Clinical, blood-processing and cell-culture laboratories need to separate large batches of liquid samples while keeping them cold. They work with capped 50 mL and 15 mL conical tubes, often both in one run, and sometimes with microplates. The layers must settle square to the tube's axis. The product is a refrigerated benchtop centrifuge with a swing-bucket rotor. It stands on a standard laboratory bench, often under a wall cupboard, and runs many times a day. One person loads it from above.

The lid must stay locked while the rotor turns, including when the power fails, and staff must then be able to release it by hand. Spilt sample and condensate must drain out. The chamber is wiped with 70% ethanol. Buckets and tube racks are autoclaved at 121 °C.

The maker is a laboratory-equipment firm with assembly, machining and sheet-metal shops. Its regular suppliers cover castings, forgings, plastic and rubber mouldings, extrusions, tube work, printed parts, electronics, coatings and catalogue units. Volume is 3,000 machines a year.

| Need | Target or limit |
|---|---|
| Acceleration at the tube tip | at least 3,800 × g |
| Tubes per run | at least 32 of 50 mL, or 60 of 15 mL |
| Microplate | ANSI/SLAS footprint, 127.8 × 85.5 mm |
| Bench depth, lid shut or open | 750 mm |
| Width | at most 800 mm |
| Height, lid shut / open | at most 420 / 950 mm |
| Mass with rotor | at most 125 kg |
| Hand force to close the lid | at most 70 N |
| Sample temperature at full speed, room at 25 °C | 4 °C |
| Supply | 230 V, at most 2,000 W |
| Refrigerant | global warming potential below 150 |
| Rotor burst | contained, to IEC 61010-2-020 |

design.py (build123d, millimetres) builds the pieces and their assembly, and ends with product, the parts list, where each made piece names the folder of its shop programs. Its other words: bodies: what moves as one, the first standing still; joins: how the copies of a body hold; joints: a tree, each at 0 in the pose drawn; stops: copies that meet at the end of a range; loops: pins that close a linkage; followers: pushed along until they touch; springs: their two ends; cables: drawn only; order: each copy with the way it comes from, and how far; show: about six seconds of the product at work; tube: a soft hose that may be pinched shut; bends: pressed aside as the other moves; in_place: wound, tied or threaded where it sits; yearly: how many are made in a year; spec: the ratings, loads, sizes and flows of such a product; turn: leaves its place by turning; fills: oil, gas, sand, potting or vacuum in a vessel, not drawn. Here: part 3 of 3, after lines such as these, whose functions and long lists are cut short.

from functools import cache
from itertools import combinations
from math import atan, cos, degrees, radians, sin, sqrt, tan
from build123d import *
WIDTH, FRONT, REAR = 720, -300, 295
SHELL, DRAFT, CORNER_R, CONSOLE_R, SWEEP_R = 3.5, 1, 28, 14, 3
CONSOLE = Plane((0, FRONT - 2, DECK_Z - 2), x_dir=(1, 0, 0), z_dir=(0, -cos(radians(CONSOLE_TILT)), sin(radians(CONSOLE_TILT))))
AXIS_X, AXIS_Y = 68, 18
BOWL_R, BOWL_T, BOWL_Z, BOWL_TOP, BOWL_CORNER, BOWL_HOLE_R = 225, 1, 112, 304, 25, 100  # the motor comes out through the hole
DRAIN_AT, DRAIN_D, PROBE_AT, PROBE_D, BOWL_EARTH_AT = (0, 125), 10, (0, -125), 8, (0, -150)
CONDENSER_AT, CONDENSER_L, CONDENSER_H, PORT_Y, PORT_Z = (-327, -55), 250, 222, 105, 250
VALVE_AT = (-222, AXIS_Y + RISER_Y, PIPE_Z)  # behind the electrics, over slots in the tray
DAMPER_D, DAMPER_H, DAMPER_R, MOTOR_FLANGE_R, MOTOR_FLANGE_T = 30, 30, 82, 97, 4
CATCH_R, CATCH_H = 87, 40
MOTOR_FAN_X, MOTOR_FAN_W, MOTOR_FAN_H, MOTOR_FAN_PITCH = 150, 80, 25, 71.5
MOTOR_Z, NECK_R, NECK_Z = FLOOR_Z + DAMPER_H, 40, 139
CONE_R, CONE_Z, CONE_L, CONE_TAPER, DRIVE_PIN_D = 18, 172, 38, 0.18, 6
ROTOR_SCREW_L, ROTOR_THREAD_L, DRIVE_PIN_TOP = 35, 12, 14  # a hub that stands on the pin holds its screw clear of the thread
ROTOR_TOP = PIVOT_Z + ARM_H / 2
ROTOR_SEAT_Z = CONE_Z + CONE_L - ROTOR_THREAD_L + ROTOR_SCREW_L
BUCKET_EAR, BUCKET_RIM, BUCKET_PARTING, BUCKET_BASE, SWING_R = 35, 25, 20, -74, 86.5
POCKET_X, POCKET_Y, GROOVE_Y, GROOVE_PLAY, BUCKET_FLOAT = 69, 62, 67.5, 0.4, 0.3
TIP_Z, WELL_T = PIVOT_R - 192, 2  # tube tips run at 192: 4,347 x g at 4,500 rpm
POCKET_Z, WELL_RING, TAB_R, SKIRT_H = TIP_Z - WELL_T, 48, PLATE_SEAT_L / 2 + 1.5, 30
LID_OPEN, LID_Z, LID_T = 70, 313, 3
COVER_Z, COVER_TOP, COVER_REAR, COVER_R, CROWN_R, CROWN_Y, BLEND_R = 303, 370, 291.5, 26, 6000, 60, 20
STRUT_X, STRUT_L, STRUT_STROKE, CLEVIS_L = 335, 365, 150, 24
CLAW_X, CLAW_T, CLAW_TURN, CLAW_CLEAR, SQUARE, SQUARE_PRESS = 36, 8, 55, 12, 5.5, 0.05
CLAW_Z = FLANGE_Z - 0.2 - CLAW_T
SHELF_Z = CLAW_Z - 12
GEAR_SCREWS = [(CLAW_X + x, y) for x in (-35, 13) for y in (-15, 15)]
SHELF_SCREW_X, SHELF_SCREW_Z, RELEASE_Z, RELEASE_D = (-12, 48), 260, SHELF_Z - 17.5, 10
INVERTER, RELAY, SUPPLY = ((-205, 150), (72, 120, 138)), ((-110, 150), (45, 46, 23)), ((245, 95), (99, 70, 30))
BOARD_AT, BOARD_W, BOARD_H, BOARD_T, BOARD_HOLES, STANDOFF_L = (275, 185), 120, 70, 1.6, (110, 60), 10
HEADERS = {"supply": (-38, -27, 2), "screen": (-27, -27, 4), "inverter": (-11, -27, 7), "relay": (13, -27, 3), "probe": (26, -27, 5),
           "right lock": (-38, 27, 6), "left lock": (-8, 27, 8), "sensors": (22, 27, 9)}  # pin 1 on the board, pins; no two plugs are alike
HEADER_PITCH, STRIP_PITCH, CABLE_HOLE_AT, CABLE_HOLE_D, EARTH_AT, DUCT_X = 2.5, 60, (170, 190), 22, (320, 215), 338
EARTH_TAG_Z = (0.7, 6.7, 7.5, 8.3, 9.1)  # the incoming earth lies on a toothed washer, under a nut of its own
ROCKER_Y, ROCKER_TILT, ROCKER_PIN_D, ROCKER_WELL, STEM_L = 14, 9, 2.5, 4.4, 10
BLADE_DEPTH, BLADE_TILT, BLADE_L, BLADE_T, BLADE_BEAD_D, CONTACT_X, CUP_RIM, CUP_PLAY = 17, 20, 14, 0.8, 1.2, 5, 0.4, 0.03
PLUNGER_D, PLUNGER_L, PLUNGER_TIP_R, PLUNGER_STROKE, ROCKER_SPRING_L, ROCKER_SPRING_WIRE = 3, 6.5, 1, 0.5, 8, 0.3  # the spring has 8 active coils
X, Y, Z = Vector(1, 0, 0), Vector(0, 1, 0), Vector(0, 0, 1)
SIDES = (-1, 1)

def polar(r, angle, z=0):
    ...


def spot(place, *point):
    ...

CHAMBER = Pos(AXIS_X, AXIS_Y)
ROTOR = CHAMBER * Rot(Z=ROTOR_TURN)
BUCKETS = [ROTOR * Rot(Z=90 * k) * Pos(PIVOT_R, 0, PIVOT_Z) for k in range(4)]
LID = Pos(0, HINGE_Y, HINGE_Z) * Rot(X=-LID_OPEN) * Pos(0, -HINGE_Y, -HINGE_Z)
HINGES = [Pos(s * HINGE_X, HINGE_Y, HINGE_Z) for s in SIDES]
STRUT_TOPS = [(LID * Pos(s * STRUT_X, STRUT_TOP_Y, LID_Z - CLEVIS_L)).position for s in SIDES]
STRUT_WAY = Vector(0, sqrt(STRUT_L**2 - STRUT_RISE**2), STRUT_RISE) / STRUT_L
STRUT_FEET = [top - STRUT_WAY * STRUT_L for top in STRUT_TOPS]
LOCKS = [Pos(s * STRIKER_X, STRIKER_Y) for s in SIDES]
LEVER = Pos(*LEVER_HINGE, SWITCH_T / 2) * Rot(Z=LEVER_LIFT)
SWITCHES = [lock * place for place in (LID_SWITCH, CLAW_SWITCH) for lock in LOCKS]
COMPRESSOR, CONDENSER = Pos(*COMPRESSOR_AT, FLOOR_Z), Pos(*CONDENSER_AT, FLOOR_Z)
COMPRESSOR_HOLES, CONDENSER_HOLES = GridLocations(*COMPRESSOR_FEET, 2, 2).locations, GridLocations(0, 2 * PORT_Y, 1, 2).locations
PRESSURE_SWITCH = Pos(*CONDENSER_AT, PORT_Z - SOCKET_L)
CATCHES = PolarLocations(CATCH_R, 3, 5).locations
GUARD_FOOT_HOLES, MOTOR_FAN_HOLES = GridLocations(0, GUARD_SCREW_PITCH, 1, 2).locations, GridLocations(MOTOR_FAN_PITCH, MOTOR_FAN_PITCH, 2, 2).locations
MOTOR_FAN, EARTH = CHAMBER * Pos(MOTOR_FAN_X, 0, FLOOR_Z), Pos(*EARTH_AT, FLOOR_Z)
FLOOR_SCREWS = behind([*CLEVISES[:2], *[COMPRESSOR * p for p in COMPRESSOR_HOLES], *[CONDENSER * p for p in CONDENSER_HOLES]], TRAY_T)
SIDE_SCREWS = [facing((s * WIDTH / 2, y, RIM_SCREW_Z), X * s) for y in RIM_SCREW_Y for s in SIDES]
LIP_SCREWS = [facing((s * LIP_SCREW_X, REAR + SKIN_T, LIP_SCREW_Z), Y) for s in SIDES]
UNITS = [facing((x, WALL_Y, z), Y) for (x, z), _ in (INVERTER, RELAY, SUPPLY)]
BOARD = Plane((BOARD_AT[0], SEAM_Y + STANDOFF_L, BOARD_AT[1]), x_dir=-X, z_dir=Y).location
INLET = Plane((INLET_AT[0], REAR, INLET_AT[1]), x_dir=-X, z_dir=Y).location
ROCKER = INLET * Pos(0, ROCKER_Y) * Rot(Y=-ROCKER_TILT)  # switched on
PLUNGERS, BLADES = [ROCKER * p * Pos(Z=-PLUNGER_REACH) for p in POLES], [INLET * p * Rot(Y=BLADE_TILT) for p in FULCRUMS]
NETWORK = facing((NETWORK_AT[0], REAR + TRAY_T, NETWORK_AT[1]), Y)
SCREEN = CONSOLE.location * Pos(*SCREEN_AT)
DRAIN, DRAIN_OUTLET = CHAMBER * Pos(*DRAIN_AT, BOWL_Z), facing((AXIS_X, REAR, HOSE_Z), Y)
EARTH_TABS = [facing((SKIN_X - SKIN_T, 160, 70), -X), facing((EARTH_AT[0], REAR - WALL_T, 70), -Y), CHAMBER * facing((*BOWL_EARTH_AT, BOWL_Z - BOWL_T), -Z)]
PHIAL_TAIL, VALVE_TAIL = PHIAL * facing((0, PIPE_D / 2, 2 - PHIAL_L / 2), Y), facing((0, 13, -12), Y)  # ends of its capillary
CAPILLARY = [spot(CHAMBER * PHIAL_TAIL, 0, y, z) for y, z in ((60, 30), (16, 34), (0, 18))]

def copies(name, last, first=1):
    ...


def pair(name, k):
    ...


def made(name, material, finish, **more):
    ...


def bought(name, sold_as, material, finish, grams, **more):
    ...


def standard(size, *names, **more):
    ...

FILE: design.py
def threads(d, z0, z1, places=(Location(),), male=False):
    pitch = {2: 0.4, 3: 0.5, 4: 0.7, 5: 0.8, 6: 1, 8: 1.25, 10: 1.5}[d]
    return [{"male": male, "d": d, "pitch": pitch, "from": spot(p, 0, 0, z0), "to": spot(p, 0, 0, z1)} for p in places]


def way(place, direction):
    return spot(place, *direction) - place.position


def joint(name, kind, on, moves, place, axis, **more):
    return {"name": name, "type": kind, "on": on, "moves": moves, "at": place.position, "axis": way(place, axis), **more}


def put(names, direction=None, travel=30):
    return {"put": [names] if isinstance(names, str) else names, **({} if direction is None else {"from": direction, "travel": travel})}


def lead(names, *path):
    return {**put(names), "path": list(path)}


def group(name, *steps):
    return {"group": name, "steps": list(steps)}


def act(name, moved, grip, at, by, *curve):
    """Something that the user does; the curve is (joint value, N or N mm) from start to end."""
    return {"act": name, "joint": moved, "from": curve[0][0], "to": curve[-1][0], "grip": grip, "at": at, "hold": "Tray-1", "by": by, "curve": curve, "source": "worked"}


# Wiring; an end is a terminal and the way the wire leaves it

def header(name, pin):
    x, y, _ = HEADERS[name]
    return spot(BOARD, x + pin * HEADER_PITCH, y, BOARD_T), Y


def terminal(unit, number, strip=0):
    w, h, d = (INVERTER, RELAY, SUPPLY)[unit][1]
    return spot(UNITS[unit], 6 + 7.5 * number - w / 2, h / 2 - 6 - STRIP_PITCH * strip, d + 6), Y


def end(place, direction, *point):
    return spot(place, *point), way(place, direction)


def wire(colour, start, finish, *via, d=1.5):
    points = [start[0], start[0] + start[1] * 14, *map(Vector, via), finish[0] + finish[1] * 6, finish[0]]
    ways = [start[1], *[(b - a).normalized() for a, b in zip(points, points[2:])], -finish[1]]
    return {"d": d, "finish": f"{colour} plastic", "through": [["frame", p, w] for p, w in zip(points, ways)]}

def harness():
    inverter, relay, supply = range(3)
    earth = [end(EARTH * Rot(Z=a), (X + Z).normalized(), 6, 0, z + 0.4) for a, z in zip((130, 200, 320, 80, 260), EARTH_TAG_Z)]
    ducted = [*[(x, y, 28) for x, y in ((DUCT_X, 190), (DUCT_X + 6, 135), (DUCT_X + 12, 85), (DUCT_X + 4, -40), (DUCT_X, -100))], (320, -150, 45)]
    right_side = [(325, 230, 60), *ducted, (290, -190, 120)]
    front = [(190, -240, 215), (AXIS_X, -257, 215), (-60, -235, 215)]
    to_inverter = [(-150, -170, 232), (-195, -112, 225)]
    upper = [(x, y, z + 15) for x, y, z in front + to_inverter]  # signals run apart from the mains
    under_guard = [(AXIS_X - 25, -258, 30), (AXIS_X, -250, 28), (AXIS_X, -225, 28), (AXIS_X, -160, 28)]
    from_board = [(170, -235, 160), (110, -257, 45), *under_guard[1:]]
    to_compressor = [*to_inverter, (-225, 0, 120)]
    to_motor = [(-195, -105, 70), (-120, -215, 40), *under_guard]
    to_screen = [(CABLE_HOLE_AT[0], y, CABLE_HOLE_AT[1]) for y in (-246, -267, -285)]
    live, neutral = (end(INLET, -Z, x, ROCKER_Y, -32) for x in (-4, 4))
    compressor = [end(COMPRESSOR, -Y, x, -98, 80) for x in (-12, 0, 12)]
    fan = [end(CONDENSER, X, 65, y, CONDENSER_H / 2) for y in (-8, 0, 8)]
    motor = [end(CHAMBER, -Y, 3.6 * k - 12.6, -78, 34) for k in range(8)]
    cut_out = [end(PRESSURE_SWITCH, X, 10, 0, z) for z in (36, 42)]
    mains = [
        ("brown", live, terminal(supply, 0), *right_side), ("blue", neutral, terminal(supply, 1), *right_side),
        ("green", end(INLET, -Z, 0, -8, -32), earth[0]), ("green", earth[1], terminal(supply, 2), *right_side[1:]),
        ("brown", terminal(supply, 0), terminal(relay, 0), *front), ("brown", terminal(relay, 0), terminal(inverter, 0), *to_inverter),
        ("blue", terminal(supply, 1), terminal(inverter, 1), *front, *to_inverter), ("green", terminal(supply, 2), terminal(inverter, 2), *front, *to_inverter),
        ("brown", terminal(relay, 1), compressor[0], *to_compressor), ("blue", terminal(inverter, 1), compressor[1]), ("green", terminal(inverter, 2), compressor[2]),
        ("brown", terminal(inverter, 0), fan[0]), *zip(("blue", "green"), compressor[1:], fan[1:]),  # the fan airs the cabinet whenever the mains is on
        *[("green", tag, end(tab, Z, 0, 0, 10), *via) for tag, tab, via in zip(earth[2:], EARTH_TABS, ([], [], [*ducted, (200, -240, 40), *from_board[1:]]))],
        *[(colour, terminal(inverter, 2 + k), motor[k], *to_motor) for k, colour in enumerate(("green", "black", "black", "black"))]]
    signals = [
        *[("white", header("screen", k), end(SCREEN, -Z, 4 * k, 0, -SHELL - 6), *to_screen) for k in range(4)],
        *[("white", header("inverter", k), terminal(inverter, k, 1), *upper) for k in range(7)],
        *[("white", header("sensors", k), motor[4 + k], *from_board) for k in range(4)],
        ("red", header("relay", 0), cut_out[0], *upper, (-270, -80, 250)), ("red", terminal(relay, 3), cut_out[1], *upper[3:], (-270, -80, 250)),
        ("black", header("relay", 1), terminal(relay, 4), *upper[:3])]
    for k, colour in enumerate(("red", "black")):
        signals += [
            (colour, terminal(supply, 9 + k), header("supply", k)),
            (colour, terminal(supply, 9 + k), end(MOTOR_FAN, -Y, 3 * k, -MOTOR_FAN_W / 2, 22), (200, -222, 50), *from_board[1:]),
            (colour, header("probe", k), end(CHAMBER * Pos(*PROBE_AT), -Z, 2 * k - 1, 0, BOWL_Z - 28), *from_board),
            (colour, header("sensors", 4 + k), end(CHAMBER * Rot(Z=295), X, 93, 12 + 4 * k, MOTOR_Z + 10), *from_board)]
        for n, (name, via) in enumerate((("left lock", [*upper[:3], (-250, -195, 232)]), ("right lock", [(295, -198, 212), (270, -190, 240)]))):
            round_claw = [spot(LOCKS[n], x, y, SHELF_Z + 7) for x, y in ((-36, 30), (-34, -26), (0, -32), (34, -31))]
            signals += [
                (colour, header(name, k), end(LOCKS[n], Y, -50 + 5 * k, 15.75, RELEASE_Z), *via),
                (colour, header(name, 2 + k), end(SWITCHES[n], -Y, 16 * k - 8, -7, 3), *via, *round_claw[:2]),
                (colour, header(name, 4 + k), end(SWITCHES[2 + n], -Y, 16 * k - 8, -7, 3), *via, *round_claw)]
    network = wire("grey", end(NETWORK, X, 8, 0, -10), end(SCREEN, -Z, -10, 0, -SHELL - 6), (AXIS_X, 285, 65), (230, 265, 50), (300, 225, 45),
                   *ducted, (250, -200, 160), *to_screen, d=4)
    capillary = {**wire("brown", end(Pos(*VALVE_AT) * VALVE_TAIL, Z, 0, 0, 0), end(CHAMBER * PHIAL_TAIL, Z, 0, 0, 0), *CAPILLARY), "finish": "copper"}
    return [network, *[wire(*w, d=2.5) for w in mains], *[wire(*w) for w in signals], capillary]


WHITE, GREY, BLUE = "#e9ebec", "#858b90", "#1d4585"
STEEL, S355, STAINLESS, EPDM = "mild steel S235", "structural steel S355", "stainless steel 304", "rubber EPDM"
MOTOR = "three-phase induction motor 230 V 1100 W from 4500 to 14000 rpm, cone shaft, with two tachometers and thermal cut-out"
GEAR_MOTOR = "worm gear motor 24 V 10 rpm, 3.5 N m, 58 x 40, square shaft end, with key sockets for hand release"
STRUT = "gas spring 6/15 with eyes, damped to 0.05 m/s over its whole extension, stroke 150, length 365, 300 N"
FAN_COIL = "finned condenser 250 x 222 x 50 with fan 230 V 35 W"
AXIAL_FAN = "brushless axial fan 80 x 80 x 25 with M4 inserts, 24 V 3 W, 80 m3/h"
SWITCH = "microswitch 20 x 10 x 6.4 with a 16 mm lever, normally open, 5 A 250 V, two solder tags"
MAINS = "IEC appliance inlet with switch and fuse, C20, 16 A, snap-in, 2.5 mm, two-pole rocker 5 N on coil springs of 0.52 N/mm, free length 14"
DAMPER, FOOT = "rubber buffer mount 30 x 30 M8, both ends tapped 10 deep", "machine foot, rubber 30 x 15 on a stud M8 x 20, 40 kg"
PAIR, SHUT = (1, 2), {"lid": LID_OPEN}
LOCK_TAKES = LID_OPEN - 0.35  # from here the claws draw the lid onto its seal
UNSCREWED = 360 * ROTOR_THREAD_L / 1.5
MAINS_OFF, ROCKER_SPRINGS, TOGGLES = 2 * ROCKER_TILT, copies("Rocker spring", 2), [[f"Rocker plunger-{k}", f"Contact blade-{k}"] for k in PAIR]
LID_UP, LID_EDGE = way(LID, Z), spot(LID, 0, FRONT + 6, COVER_Z + 8)
ADAPTERS = ["Adapter 15-1", "Adapter 50-1", "Adapter 15-2", "Adapter 50-2"]
TUBES = [load for k in PAIR for load in ([f"Tube load 15-{k}"], [f"Tube 50-{k}", f"Tube load 50-{k}"])]
SWING, TUBE, LIFT, PLUG_PULL = [f"bucket {k}.turn" for k in range(1, 5)], TUBES[3][0], 170, 18
BUCKET_EDGE, TUBE_CAP = spot(BUCKETS[3], -POCKET_X - 5, 0, BUCKET_RIM), spot(BUCKETS[3], 0, 0, TIP_Z + 109)

product = {
    "name": "Refrigerated benchtop centrifuge with swing-bucket rotor",
    "yearly": 3000,
    "pieces": {
        **made("Tray", S355, f"{GREY} paint"),
        **made("Housing", "steel DC01", f"{WHITE} paint"),
        **made("Front wall", STEEL, "zinc steel"),
        **made("Rear wall", STEEL, f"{WHITE} paint"),
        **made("Fascia", "ABS V0", f"{WHITE} plastic"),
        **made("Plinth", "ABS V0", f"{GREY} plastic"),
        **made("Bezel", "PC", "#87929a plastic"),
        **made("Deck bush", EPDM, "black rubber"),
        **made("Strut grommet", EPDM, "black rubber"),
        **made("Bowl", STAINLESS, "#64696d ptfe"),
        **made("Chamber seal", EPDM, "black rubber"),
        **made("Motor boot", EPDM, "black rubber"),
        **made("Guard", STEEL, "zinc steel"),
        **made("Guard foot", STEEL, "zinc steel"),
        **made("Insulation", "foam", "#d8cc9a plastic"),
        **made("Jacket", "copper", "copper"),
        **made("Evaporator", "copper", "copper"),
        **made("Hot line", "copper", "copper"),
        **made("Liquid line", "copper", "copper"),
        **made("Drain", STAINLESS, "stainless steel"),
        **made("Rotor cross", "stainless steel 17-4PH", "stainless steel"),
        **made("Hub cap", "aluminium 6061-T6", f"{BLUE} anodised aluminium"),
        **made("Bucket", "aluminium 7075-T6", f"{BLUE} anodised aluminium"),
        **made("Adapter 15", "PP medical", "#e58f1e plastic"),
        **made("Adapter 50", "PP medical", f"{BLUE} plastic"),
        **made("Lid plate", S355, f"{WHITE} paint"),
        **made("Lid beam", STEEL, f"{WHITE} paint"),
        **made("Lid cover", "ABS V0", f"{WHITE} plastic"),
        **made("Lid disc", "ABS V0", f"{WHITE} plastic"),
        **made("Lid foam", "foam", "dark grey rubber"),
        **made("Port ring", "aluminium 6061-T6", "aluminium"),
        **made("Pane", "PC", "clear"),
        **made("Frame leaf", S355, f"{WHITE} paint"),
        **made("Lid leaf", S355, f"{WHITE} paint"),
        **made("Hinge pin", STAINLESS, "stainless steel"),
        **made("Striker", STAINLESS, "stainless steel"),
        **made("Lock shelf", STEEL, "zinc steel"),
        **made("Claw", "steel C45", "zinc steel"),
        **made("Gutter", "PVC", "grey plastic"),
        **made("Control board", "FR4", "green plastic"),
        **bought("Touchscreen", "touch display 7 inch 24 V 6 W with controller", "glass", "#cfe3f0 plastic", 260),
        **bought("Foot", FOOT, "rubber", "black rubber", 9),
        **bought("Foot stud", FOOT, "zinc steel", "zinc steel", 16, threads=threads(8, 0, 20, male=True)),
        **bought("Boot clamp", "stepless hose clamp 85 x 5", STAINLESS, "stainless steel", 7),
        **bought("Drain plug", "tapered silicone stopper 7 to 10.5, 25 long", "silicone", "dark grey rubber", 1.7),
        **bought("Drain hose", "silicone hose 9 x 2, 200 long", "silicone", "white rubber", 17),
        **bought("Hose clamp", "stepless hose clamp 14 x 5", STAINLESS, "stainless steel", 1.2),
        **bought("Probe", "temperature sensor NTC 10k in a stainless button", STAINLESS, "stainless steel", 10),
        **bought("Compressor", "hermetic compressor R290 230 V 400 W with process tube, starter and thermal cut-out", STEEL, "black paint", 10500, threads=threads(6, 0, 9, COMPRESSOR_HOLES)),
        **bought("Condenser", FAN_COIL, "copper", "dark grey paint", 3400, threads=threads(6, 0, 9, CONDENSER_HOLES)),
        **bought("Fan wheel", FAN_COIL, "aluminium", "aluminium", 150),
        **bought("Expansion valve", "thermostatic expansion valve R290, orifice 0, -40 to 10 C, superheat 5 K, with bleed, solder sockets 6 and 8", "brass", "brass", 90),
        **bought("Valve phial", "phial 8 x 45 on its capillary, supplied with the expansion valve", "copper", "copper", 12),
        **bought("Phial clamp", "clamping strap 10 x 0.5 of soft copper, supplied with the expansion valve", "copper", "copper", 2, flexible=True),
        **bought("Drier", "filter drier 20 x 80, solder ends 6", "copper", "copper", 45),
        **bought("Charging valve", "refrigeration access valve 1/4 SAE with cap, solder end 6", "brass", "brass", 22),
        **bought("Pressure switch", "sealed high-pressure switch R290, opens at 24 bar, solder end 6, two leads", "brass", "brass", 35),
        **bought("Valve lagging", "self-adhesive closed-cell insulating tape 50 x 3, three layers", "foam", "black rubber", 4),
        **bought("Suction lagging", "self-adhesive closed-cell insulating tape 30 x 3, three layers", "foam", "black rubber", 6),
        **bought("Motor fan", AXIAL_FAN, "PBT", "black plastic", 55, threads=threads(4, 0, 8, MOTOR_FAN_HOLES)),
        **bought("Motor fan wheel", AXIAL_FAN, "PBT", "black plastic", 30),
        **bought("Catch post", "hexagon coupling nut M10 x 40, class 10", "steel", "zinc steel", 56, threads=threads(10, 0, CATCH_H)),
        **bought("Catch washer", "large washer 10.5 x 35 x 3", "steel", "zinc steel", 21),
        **bought("Rotor screw", "flanged socket cap screw M10x35, flange 20, A4-80", "stainless steel 316", "stainless steel", 36, threads=threads(10, 0, -ROTOR_SCREW_L, male=True)),
        **bought("Motor", MOTOR, "aluminium", "aluminium", 6500, threads=threads(4, MOTOR_Z, MOTOR_Z + MOTOR_FLANGE_T, [Pos(polar(85, 295))])),
        **bought("Motor shaft", MOTOR, "alloy steel 42CrMo4", "steel", 960, threads=threads(10, CONE_Z + CONE_L, CONE_Z + CONE_L - 22)),
        **bought("Damper plate", DAMPER, "zinc steel", "zinc steel", 14, threads=threads(8, 0, 10)),
        **bought("Damper rubber", DAMPER, "rubber", "black rubber", 21),
        **bought("Imbalance sensor", "piezo vibration sensor 5 V, two leads", "PA6", "black plastic", 8),
        **bought("Tube load 15", "17 conical tubes 15 mL with caps, filled", "PP", "white plastic", 17 * 22, prop=True),
        **bought("Tube load 50", "8 conical tubes 50 mL with caps, filled", "PP", "white plastic", 8 * 63, prop=True),
        **bought("Tube 50", "conical tube 50 mL with cap, filled", "PP", "white plastic", 63, prop=True),
        **bought("Clevis", "clevis DIN 71752 G6x12", "zinc steel", "zinc steel", 15, threads=threads(6, 0, 12)),
        **bought("Clevis pin", "clevis pin 6 x 12 with groove", "zinc steel", "zinc steel", 4),
        **bought("Gas spring rod", STRUT, "steel C45", "chrome", 50),
        **bought("Gas spring tube", STRUT, STEEL, "black paint", 95),
        **bought("Striker washer", "large washer ISO 7094 M6, 22 x 2, black", "steel", "blackened steel", 5),
        **bought("Lock motor", GEAR_MOTOR, "zinc alloy", "zinc steel", 390, threads=threads(4, 0, -6, [Pos(x - CLAW_X, y) for x, y in GEAR_SCREWS])),
        **bought("Lock shaft", GEAR_MOTOR, "steel", "steel", 18),
        **bought("Switch", SWITCH, "PBT", "black plastic", 1.6),
        **bought("Switch lever", SWITCH, "stainless steel 301", "stainless steel", 0.15),
        **bought("Claw stop", "grooved pin ISO 8740 4 x 8", "steel", "zinc steel", 0.8),
        **bought("Key sign", "self-adhesive warning sign 60 x 40 x 0.5, printed: Rotor may still turn. Look through the lid's sight port and wait until the rotor stands still", "PVC", "#f2c230 plastic", 1.7),
        **bought("Inverter", "frequency inverter 1.1 kW 230 V with power factor correction, input limit, brake resistor, safe torque off and standstill contact", "aluminium", "dark grey paint", 1300),
        **bought("Relay", "solid state relay 10 A 230 V, control 3 to 32 V DC", "PBT", "black plastic", 90),
        **bought("Power supply", "chassis power supply 230 V to 24 V 50 W with ears", "aluminium", "aluminium", 230),
        **bought("Cable grommet", "rubber grommet for a 22 mm hole, 2.5 mm panel", "rubber", "black rubber", 2),
        **bought("Mains inlet", MAINS, "PA6", "black plastic", 27),
        **bought("Mains rocker", MAINS, "PC", "black plastic", 2),
        **bought("Rocker plunger", MAINS, "PA6", "white plastic", 0.05),
        **bought("Rocker spring", MAINS, "spring steel", "steel", 0.05),
        **bought("Contact blade", MAINS, "copper", "silver", 0.8),
        **bought("Earth tag", "earth ring terminal M6", "copper", "zinc steel", 0.6),
        **bought("Earth washer", "toothed lock washer DIN 6798 M6", "spring steel", "zinc steel", 0.3),
        **bought("Earth tab", "weld-on earth terminal, tab 6.3 x 0.8", STAINLESS, "stainless steel", 0.8),
        **bought("Cable duct", "self-adhesive cable duct 30 x 20, 50 long", "PVC", "grey plastic", 10),
        **bought("Network socket", "RJ45 panel socket with plate", STAINLESS, "stainless steel", 20),
        **standard("ISO7380 M5x8", "Rim screw", "Hinge screw", "Shelf screw"),
        **standard("ISO7380 M5x10", "Housing screw"),
        **standard("ISO7380 M5x12", "Fascia screw", "Plinth screw", "Front cover screw"),
        **standard("ISO7380 M5x12", "Rear cover screw", finish="blackened steel"),
        **standard("ISO7380 M6x10", "Floor screw", "Clevis screw"),
        **standard("ISO7380 M8x12", "Motor screw", "Damper screw"),
        **standard("ISO7380 M10x16", "Guard screw", "Post screw", "Catch screw"),
        **standard("ISO7380 M6x20", "Earth screw"),
        **standard("ISO7380 M4x16", "Disc screw"),
        **standard("ISO7380 M4x8", "Gearbox screw", "Unit screw", "Sensor screw", "Fan screw"),
        **standard("ISO7380 M3x8", "Board screw", "Socket screw"),
        **standard("ISO4762 M2x10", "Switch screw"),
        **standard("ISO10642 M3x10", "Cap screw"),
        **standard("CLINCH M5", "Front nut", "Rear nut", "Hinge nut", "Shelf nut"),
        **standard("CLINCH M4", "Unit nut", "Disc nut"),
        **standard("CLINCH M3", "Socket nut"),
        **standard("ISO4032 M6", "Striker nut", "Earth nut"),
        **standard("ISO4032 M8", "Foot nut"),
        **standard("INSERT M5x8", "Cover insert", "Fascia insert", "Plinth insert"),
        **standard("STANDOFF M3x10", "Standoff"),
        **standard("DIN6799 8", "Hinge clip"),
        **standard("DIN6799 5", "Clevis clip"),
    },
    "bodies": {
        "frame": ["Tray-1"],
        "lid": ["Lid plate-1", "Lid beam-1", "Lid cover-1", "Lid disc-1", "Lid foam-1", "Port ring-1",
                *[f"{name}-{k}" for name in ("Pane", "Front cover screw", "Rear cover screw", "Lid leaf", "Clevis screw", "Striker") for k in PAIR],
                *[copy for name in ("Disc screw", "Disc nut", "Cover insert", "Striker washer", "Striker nut") for copy in copies(name, 4)],
                *[copy for name in ("Clevis", "Clevis pin", "Clevis clip") for copy in copies(name, 4, 3)]],
        **{f"rod {k}": [f"Gas spring rod-{k}"] for k in PAIR},
        **{f"cylinder {k}": [f"Gas spring tube-{k}"] for k in PAIR},
        **{f"claw {k}": [f"Claw-{k}", f"Lock shaft-{k}"] for k in PAIR},
        **{f"lever {k}": [f"Switch lever-{k}"] for k in range(1, 5)},
        "spindle": ["Motor shaft-1"],
        "rotor screw": ["Rotor screw-1"],
        "rotor": ["Rotor cross-1", "Hub cap-1", *copies("Cap screw", 2)],
        **{f"bucket {k + 1}": [f"Bucket-{k + 1}", ADAPTERS[k], *TUBES[k]] for k in range(3)},
        "bucket 4": ["Bucket-4"],
        "adapter": [ADAPTERS[3], *TUBES[3][1:]],
        "tube": [TUBE],
        "plug": ["Drain plug-1"],
        "fan": ["Fan wheel-1"],
        "motor fan": ["Motor fan wheel-1"],
        "rocker": ["Mains rocker-1", *ROCKER_SPRINGS],
        **{f"plunger {k}": [f"Rocker plunger-{k}"] for k in PAIR},
        **{f"blade {k}": [f"Contact blade-{k}"] for k in PAIR},
    },
    "joins": [  # motor, damper, guard, catch, floor, clevis, hinge, lock, disc and cap screws also have threadlocker
        *[[foot, "Guard-1", "weld"] for foot in copies("Guard foot", 4)],  # MIG
        *[[piece, "Lid plate-1", "weld"] for piece in ("Lid beam-1", *copies("Lid leaf", 2))],  # MIG; the hinges are pinned first, and masked for the paint
        ["Drain-1", "Bowl-1", "weld"],  # TIG
        *[[tab, host, "weld"] for tab, host in zip(copies("Earth tab", 3), ("Housing-1", "Rear wall-1", "Bowl-1"))],  # stud welded
        ["Jacket-1", "Bowl-1", "solder"],
        ["Evaporator-1", "Jacket-1", "solder"],
        *[[a + "-1", b + "-1", "solder"] for a, b in (  # brazed with a torch
            ("Compressor", "Hot line"), ("Hot line", "Condenser"), ("Condenser", "Liquid line"), ("Liquid line", "Drier"),
            ("Drier", "Expansion valve"), ("Expansion valve", "Evaporator"), ("Evaporator", "Compressor"),
            ("Charging valve", "Compressor"), ("Pressure switch", "Condenser"))],
        ["Insulation-1", "Bowl-1", "overmould"],
        *[[a, b, "glue"] for a, b in (
            ("Insulation-1", "Tray-1"), ("Valve lagging-1", "Expansion valve-1"), ("Suction lagging-1", "Evaporator-1"), ("Probe-1", "Bowl-1"),
            ("Gutter-1", "Front wall-1"), ("Bezel-1", "Fascia-1"),
            ("Touchscreen-1", "Fascia-1"), ("Port ring-1", "Lid disc-1"), ("Pane-1", "Port ring-1"), ("Pane-2", "Lid cover-1"))],
        *[[duct, host, "glue"] for duct, host in zip(copies("Cable duct", 4), ["Tray-1"] * 3 + ["Front wall-1"])],
        *[[sign, "Housing-1", "glue"] for sign in copies("Key sign", 2)],
        ["Chamber seal-1", "Housing-1", "snap"],
        ["Motor boot-1", "Bowl-1", "snap"],
        ["Boot clamp-1", "Motor boot-1", "clamp"],
        ["Drain hose-1", "Drain-1", "press"],
        ["Hose clamp-1", "Drain hose-1", "clamp"],
        *[["Phial clamp-1", held, "clamp"] for held in ("Valve phial-1", "Evaporator-1")],
        *[[copy, host, "press"] for name, count, host in (  # nuts and standoffs are clinched, and the knurled inserts set with heat
            ("Standoff", 4, "Front wall-1"), ("Claw stop", 2, "Front wall-1"), ("Front nut", 5, "Front wall-1"),
            ("Unit nut", 6, "Front wall-1"), ("Rear nut", 7, "Rear wall-1"), ("Socket nut", 2, "Tray-1"), ("Disc nut", 4, "Lid plate-1"),
            ("Cover insert", 4, "Lid cover-1"), ("Fascia insert", 6, "Fascia-1"), ("Plinth insert", 2, "Plinth-1")) for copy in copies(name, count)],
        *[[copy, f"{host}-{k}", "press"] for name, host in (("Hinge nut", "Frame leaf"), ("Shelf nut", "Lock shelf")) for k in PAIR for copy in pair(name, k)],
        *[[f"Claw-{k}", f"Lock shaft-{k}", "press"] for k in PAIR],  # on a square, and captive under the front wall's flange
        *[[f"{name}-{k}", "Housing-1", "snap"] for name in ("Deck bush", "Strut grommet") for k in PAIR],
        ["Cable grommet-1", "Front wall-1", "snap"],
        ["Mains inlet-1", "Rear wall-1", "snap"],
        *[[tube, ADAPTERS[k], "rests"] for k in range(4) for tube in TUBES[k] if tube != TUBE],
        *[[ADAPTERS[k], f"Bucket-{k + 1}", "rests"] for k in range(3)],
    ],
    "joints": [
        joint("lid", "hinge", "frame", "lid", HINGES[0], X, range=[0, LID_OPEN]),
        *[joint(f"strut swing {k}", "hinge", "frame", f"rod {k}", Pos(STRUT_FEET[k - 1]), X, range=[-3, 4]) for k in PAIR],
        *[joint(f"strut {k}", "slide", f"rod {k}", f"cylinder {k}", Pos(STRUT_TOPS[k - 1]), STRUT_WAY, range=[-STRUT_STROKE, 0]) for k in PAIR],
        *[joint(f"lock {k}", "hinge", "frame", f"claw {k}", LOCKS[k - 1] * Pos(CLAW_X, 0, CLAW_Z), Z, range=[0, CLAW_TURN], after=SHUT,
                holds_by=[f"Lock motor-{k}", f"Lock shaft-{k}"]) for k in PAIR],
        *[joint(f"switch {k}", "hinge", "frame", f"lever {k}", p * LEVER, -Z, range=[0, 10.5]) for k, p in enumerate(SWITCHES, 1)],
        joint("spin", "hinge", "frame", "spindle", CHAMBER * Pos(Z=NECK_Z), Z),  # the speed guard is set for this one rotor, with no rotor recognition
        joint("rotor screw", "screw", "spindle", "rotor screw", CHAMBER * Pos(Z=ROTOR_SEAT_Z), Z, pitch=1.5, range=[0, UNSCREWED], comes_out=True),
        joint("rotor lift", "slide", "spindle", "rotor", CHAMBER * Pos(Z=CONE_Z), Z, range=[0, LIFT], comes_out=True, holds_by="hand", after={"rotor screw": UNSCREWED}),
        *[joint(f"bucket {k}", "turn-slide", "rotor", f"bucket {k}", p, Z, about=way(p, -Y), range={"slide": [0, LIFT], "turn": [0, 90]},
                comes_out=True, holds_by="load") for k, p in enumerate(BUCKETS, 1)],
        *[joint(name, "slide", on, name, BUCKETS[3], Z, range=[0, 95], comes_out=True, holds_by="hand") for on, name in (("bucket 4", "adapter"), ("adapter", "tube"))],
        joint("drain plug", "slide", "frame", "plug", DRAIN, Z, range=[0, PLUG_PULL], loose=True),  # sticks in the drain during a run
        joint("fan", "hinge", "frame", "fan", CONDENSER * Pos(40, 0, CONDENSER_H / 2), X),
        joint("motor fan", "hinge", "frame", "motor fan", MOTOR_FAN * Pos(Z=12), Z),
        joint("mains", "hinge", "frame", "rocker", ROCKER, Y, range=[0, MAINS_OFF]),
        *[joint(f"plunger {k}", "slide", "rocker", f"plunger {k}", p, Z, range=[0, PLUNGER_STROKE]) for k, p in enumerate(PLUNGERS, 1)],
        *[joint(f"blade {k}", "hinge", "frame", f"blade {k}", p, -Y, range=[0, 2 * BLADE_TILT]) for k, p in enumerate(BLADES, 1)],
    ],
    "loops": [*[{"between": [f"cylinder {k}", "lid"], "at": STRUT_TOPS[k - 1], "axis": X} for k in PAIR],
              *[{"between": [f"plunger {k}", f"blade {k}"], "type": "ball", "at": p.position, "axis": way(p, Y)} for k, p in enumerate(PLUNGERS, 1)]],
    "stops": [
        *[{"joint": "lid", "at": 0, "between": [f"Gas spring rod-{k}", f"Gas spring tube-{k}"]} for k in PAIR],
        {"joint": "lid", "at": LID_OPEN, "between": ["Lid disc-1", "Chamber seal-1"]},
        *[{"joint": f"lock {k}", "at": at, "between": [f"Claw-{k}", f"Claw stop-{k}"]} for k in PAIR for at in (0, CLAW_TURN)],
        *[{"joint": "mains", "at": at, "between": [f"Contact blade-{k}", "Mains inlet-1"]} for k in PAIR for at in (0, MAINS_OFF)],
    ],
    "followers": [{"joint": "rotor lift", "between": ["Hub cap-1", "Rotor screw-1"], "toward": -1},
                  *[{"joint": f"switch {k}", "between": [f"Switch lever-{k}", pusher], "toward": -1} for k, pusher in enumerate(copies("Striker", 2) + copies("Claw", 2), 1)]],
    # Gas springs: 300 N open and 350 N shut, not the rate of a coil
    "springs": [*[{"copy": f"Gas spring tube-{k}", "from": [f"rod {k}", STRUT_FEET[k - 1]], "to": ["lid", STRUT_TOPS[k - 1]]} for k in PAIR],
                *[{"copy": f"Rocker spring-{k}", "from": [f"plunger {k}", spot(p, 0, 0, PLUNGER_L)], "to": ["rocker", spot(p, 0, 0, PLUNGER_L + ROCKER_SPRING_L)]}
                  for k, p in enumerate(PLUNGERS, 1)]],
    "bends": [["Chamber seal-1", "Lid disc-1"]],
    "fills": [{"in": "Evaporator-1", "of": "refrigerant", "litres": 0.15}],  # 75 g of R290
    "cables": harness(),  # laid before the guard and the housing close them in
    "order": [
        group("guard", put("Guard-1"), put(copies("Guard foot", 4), -Z)),
        group("bowl", put("Bowl-1"), put(["Drain-1", "Earth tab-3"], -Z), put("Jacket-1", -Z, 200), put("Evaporator-1", -Z, 200),
              put("Expansion valve-1", -X), put("Drier-1", -Y), put("Liquid line-1", -Y), {**put("Insulation-1"), "in_place": "poured"},
              {**put("Valve lagging-1"), "in_place": "wound"}, put("Probe-1", Z, 40)),
        *[group(f"lock {k}", put(f"Lock shelf-{k}"), put(pair("Shelf nut", k), Y), put([f"Lock motor-{k}", f"Lock shaft-{k}"], -Z, 60), put(copies("Gearbox screw", 4 * k, 4 * k - 3), Z),
                put([f"Switch-{k}", f"Switch lever-{k}"], Z), put(pair("Switch screw", k), Z), put(f"Claw-{k}", Z)) for k in PAIR],
        group("fascia", put("Fascia-1"), put(copies("Fascia insert", 6), Y), put("Touchscreen-1", Y, 100), put("Bezel-1", CONSOLE.z_dir)),
        group("plinth", put("Plinth-1"), put(copies("Plinth insert", 2), Y)),
        group("front", put("Front wall-1"), put(copies("Standoff", 4), -Y), put(copies("Claw stop", 2), -Z), put(["Cable grommet-1", "Cable duct-4"], Y),
              put(copies("Front nut", 3), Y), put("Front nut-4", X), put("Front nut-5", -X), put(copies("Unit nut", 6), -Y),
              put(copies("Switch", 4, 3) + copies("Switch lever", 4, 3), -Z), put(copies("Switch screw", 8, 5), -Z),
              put("@lock 1", -Z), put("@lock 2", -Z, 15), put(copies("Shelf screw", 4), -Y), put("Gutter-1", Y),
              put("Control board-1", Y), put(copies("Board screw", 4), Y), put(["Inverter-1", "Relay-1", "Power supply-1"], Y), put(copies("Unit screw", 6), Y),
              put("@fascia", -Y), put(copies("Fascia screw", 6), Y)),
        *[group(f"hinge {k}", put(f"Frame leaf-{k}"), put(pair("Hinge nut", k), -Y), put(f"Lid leaf-{k}", Z), put(f"Hinge pin-{k}", -X, 80), put(pair("Hinge clip", k), -Y)) for k in PAIR],
        *[group(f"strut {k}", put(f"Clevis-{k}"), put([f"Gas spring rod-{k}", f"Gas spring tube-{k}"], Z), put(f"Clevis pin-{k}", X * -s), put(f"Clevis clip-{k}", Z))
          for k, s in zip(PAIR, SIDES)],
        group("housing", put("Housing-1"), put("Earth tab-1", -X), *[put(f"Key sign-{k}", X * s) for k, s in zip(PAIR, SIDES)]),
        group("rear", put("Rear wall-1"), put(["Earth tab-2", *copies("Rear nut", 3), *copies("Rear nut", 7, 6)], -Y),
              put("Rear nut-4", X), put("Rear nut-5", -X), put(["Mains inlet-1", "Mains rocker-1", *ROCKER_SPRINGS, *sum(TOGGLES, [])], Y, 40)),
        group("cover", put("Lid cover-1"), put(copies("Cover insert", 4), -LID_UP), put("Pane-2", LID_UP)),
        group("lid", put("Lid plate-1"), put(["Lid beam-1", *copies("Disc nut", 4)], LID_UP), put("@hinge 1", LID_UP), put("@hinge 2", LID_UP),
              put("Lid foam-1", -LID_UP), put("Lid disc-1", -LID_UP), put(copies("Disc screw", 4), -LID_UP),
              put("Port ring-1", -LID_UP), put("Pane-1", LID_UP), put(copies("Clevis", 4, 3), -LID_UP), put(copies("Clevis screw", 2), LID_UP),
              put(copies("Striker washer", 2), -LID_UP), put(copies("Striker nut", 2), -LID_UP), put(copies("Striker", 2), -LID_UP),
              put(pair("Striker washer", 2), LID_UP), put(pair("Striker nut", 2), LID_UP)),
        put("Tray-1"), put(copies("Foot", 4) + copies("Foot stud", 4), -Z), put(copies("Foot nut", 4) + copies("Cable duct", 3), Z),
        put(copies("Socket nut", 2), -Y), put("Network socket-1", Y), put(copies("Socket screw", 2), Y),
        put("@front", Z, 60), put(copies("Rim screw", 3), -Y), put("@plinth", -Y, 50), lead(copies("Plinth screw", 2), Y * 160, Z * 300),
        lead("@guard", Z * 30, Y * 100, Z * 300), put("@rear", Z, 60), put(copies("Rim screw", 6, 4), Y),
        put("@strut 1", Z), put("@strut 2", Z), put("Compressor-1", Z), put(["Condenser-1", "Fan wheel-1"], Z), put(["Motor fan-1", "Motor fan wheel-1"], Z),
        put([*copies("Floor screw", len(FLOOR_SCREWS)), *copies("Guard screw", 8), *copies("Fan screw", 4), "Earth screw-1"], -Z, 22),
        *[put(copy, Z) for copy in ("Earth washer-1", "Earth tag-1", "Earth nut-1", *copies("Earth tag", 5, 2), "Earth washer-2", "Earth nut-2")],
        lead("Drain hose-1", Y * -80, Z * 300), put("Hose clamp-1", Z), put("@bowl", Z, 300), put(["Hot line-1", "Charging valve-1", "Pressure switch-1"], Z),
        put("Valve phial-1", Z), *[{**put(band), "in_place": "wound"} for band in ("Phial clamp-1", "Suction lagging-1")],
        # the drive goes in, and comes out for service, through the bowl
        put(copies("Damper plate", 6) + copies("Damper rubber", 3) + copies("Catch post", 3), Z, 300), put(copies("Damper screw", 3) + copies("Post screw", 3), -Z, 22),
        put(["Motor-1", "Motor shaft-1"], Z, 300), put(copies("Motor screw", 3), Z), put("Imbalance sensor-1", Z), put("Sensor screw-1", Z),
        *[lead(f"Catch washer-{k}", Z * 20, way(p, X) * -6, Z * 280) for k, p in enumerate(CATCHES, 1)],
        put(copies("Catch screw", 3), Z), put("Motor boot-1", Z, 120), put(["Boot clamp-1", "Drain plug-1"], Z, 120),
        lead("@housing", Z * 30, STRUT_WAY * 110, Z * 200), *[put(f"Housing screw-{k}", way(p, Z)) for k, p in enumerate(SIDE_SCREWS + LIP_SCREWS, 1)],
        put("Chamber seal-1", Z, 50), put(copies("Deck bush", 2), Z), put(copies("Strut grommet", 2), STRUT_WAY, 120),
        put("@lid", Z, 130), put(copies("Hinge screw", 4), Y), put("Clevis pin-3", X), put("Clevis pin-4", -X), put(copies("Clevis clip", 4, 3), -Y),
        put("@cover", LID_UP, 60), put(copies("Front cover screw", 2) + copies("Rear cover screw", 2), -LID_UP),  # once the strikers are set to their switches
        group("rotor", put("Rotor cross-1"), put("Rotor screw-1", Z, 50), put("Hub cap-1", Z), put(copies("Cap screw", 2), Z)),
        *[lead(names, Z * LIFT, Y * -600) for names in ("@rotor", copies("Bucket", 4), ADAPTERS, sum(TUBES, []))],
    ],
    "show": [
        {"move": dict.fromkeys(SWING, 90), "seconds": 0.8},  # the swing is checked by hand
        {"move": dict.fromkeys(SWING, 0), "seconds": 0.6},
        {"move": SHUT, "seconds": 1},
        {"move": {"lock 1": CLAW_TURN, "lock 2": CLAW_TURN}, "seconds": 0.3},
        {"move": {"spin": 180, "fan": 180, "motor fan": 180, **dict.fromkeys(SWING, 90)}, "seconds": 1},
        {"move": {"spin": 360, "fan": 360, "motor fan": 360, **dict.fromkeys(SWING, 0)}, "seconds": 1},
        {"move": {"lock 1": 0, "lock 2": 0}, "seconds": 0.3},
        {"move": {"lid": 0}, "seconds": 1},
    ],
    "spec": {
        "size": [WIDTH, None, 850], "grams": 109000, "volts": 230, "watts": 1650, "rpm": 4500, "rcf": 4347, "range_c": [-11, 40],
        "mates": [["Adapter 15-1", "tube 15 hole"], ["Adapter 15-1", "SBS nest"], ["Adapter 50-1", "tube 50 hole"]],
        "wetted": sum(TUBES, []), "meets": ["water", "ethanol", "autoclave"],  # only rotor, buckets, adapters and tubes are autoclaved
        "loads": [{"joint": "lid", "newtons": 150}, {"in": "Hot line-1", "bar": 25}, {"in": "Evaporator-1", "bar": 14}],
        "flows": [{"of": "water", "bar": 0, "in": spot(DRAIN, 0, 0, -PLUG_PULL), "out": spot(DRAIN_OUTLET, 0, 0, 22), "open": {"drain plug": PLUG_PULL}, "bore": 6}],
        "acts": [
            act("switch on", "mains", "Mains rocker-1", spot(ROCKER, -7, 0, 4.9), ROCKER_SPRINGS + TOGGLES, (MAINS_OFF, 5.3), (ROCKER_TILT, 0.4), (0.5, -4.2), (0, 0)),
            act("lift", "rotor lift", "Rotor cross-1", spot(ROTOR, *polar(85, 225, ROTOR_TOP - 8)), ["weight"], (0, 166), (LIFT, 166)),  # loaded; the user lifts the buckets off first, which leaves 89 N
            act("rotor fix", "rotor screw", "Rotor screw-1", spot(ROTOR, 0, 0, ROTOR_SEAT_Z + 10), [["Rotor screw-1", "Rotor cross-1"]], (UNSCREWED, 100), (40, 30), (0, 8000)),
            act("bucket hang", "bucket 4.slide", "Bucket-4", BUCKET_EDGE, ["weight"], (LIFT, -20), (1, -20), (0, 0)),
            act("seat adapter", "adapter", ADAPTERS[3], spot(BUCKETS[3], *polar(TAB_R, 22, BUCKET_RIM + 14)), ["weight"], (95, -7), (1, -7), (0, 0)),
            act("tube into hole", "tube", TUBE, TUBE_CAP, ["weight"], (95, -0.6), (1, -0.6), (0, 0)),
            act("try the swing", "bucket 4.turn", "Bucket-4", BUCKET_EDGE, ["weight"], (0, 0), (30, 2.5), (60, 4), (90, 5)),
            act("door", "lid", "Lid cover-1", LID_EDGE, [*copies("Gas spring rod", 2), ["Lid disc-1", "Chamber seal-1"]], (0, 58), (35, 47), (67, 20), (LOCK_TAKES, 22)),
            act("let the lid rise", "lid", "Lid cover-1", LID_EDGE, copies("Gas spring rod", 2), (LOCK_TAKES, -5), (35, -28), (0, -45)),
            act("tube from hole", "tube", TUBE, TUBE_CAP, ["weight"], (0, 0.7), (95, 0.6)),
        ],
    },
}
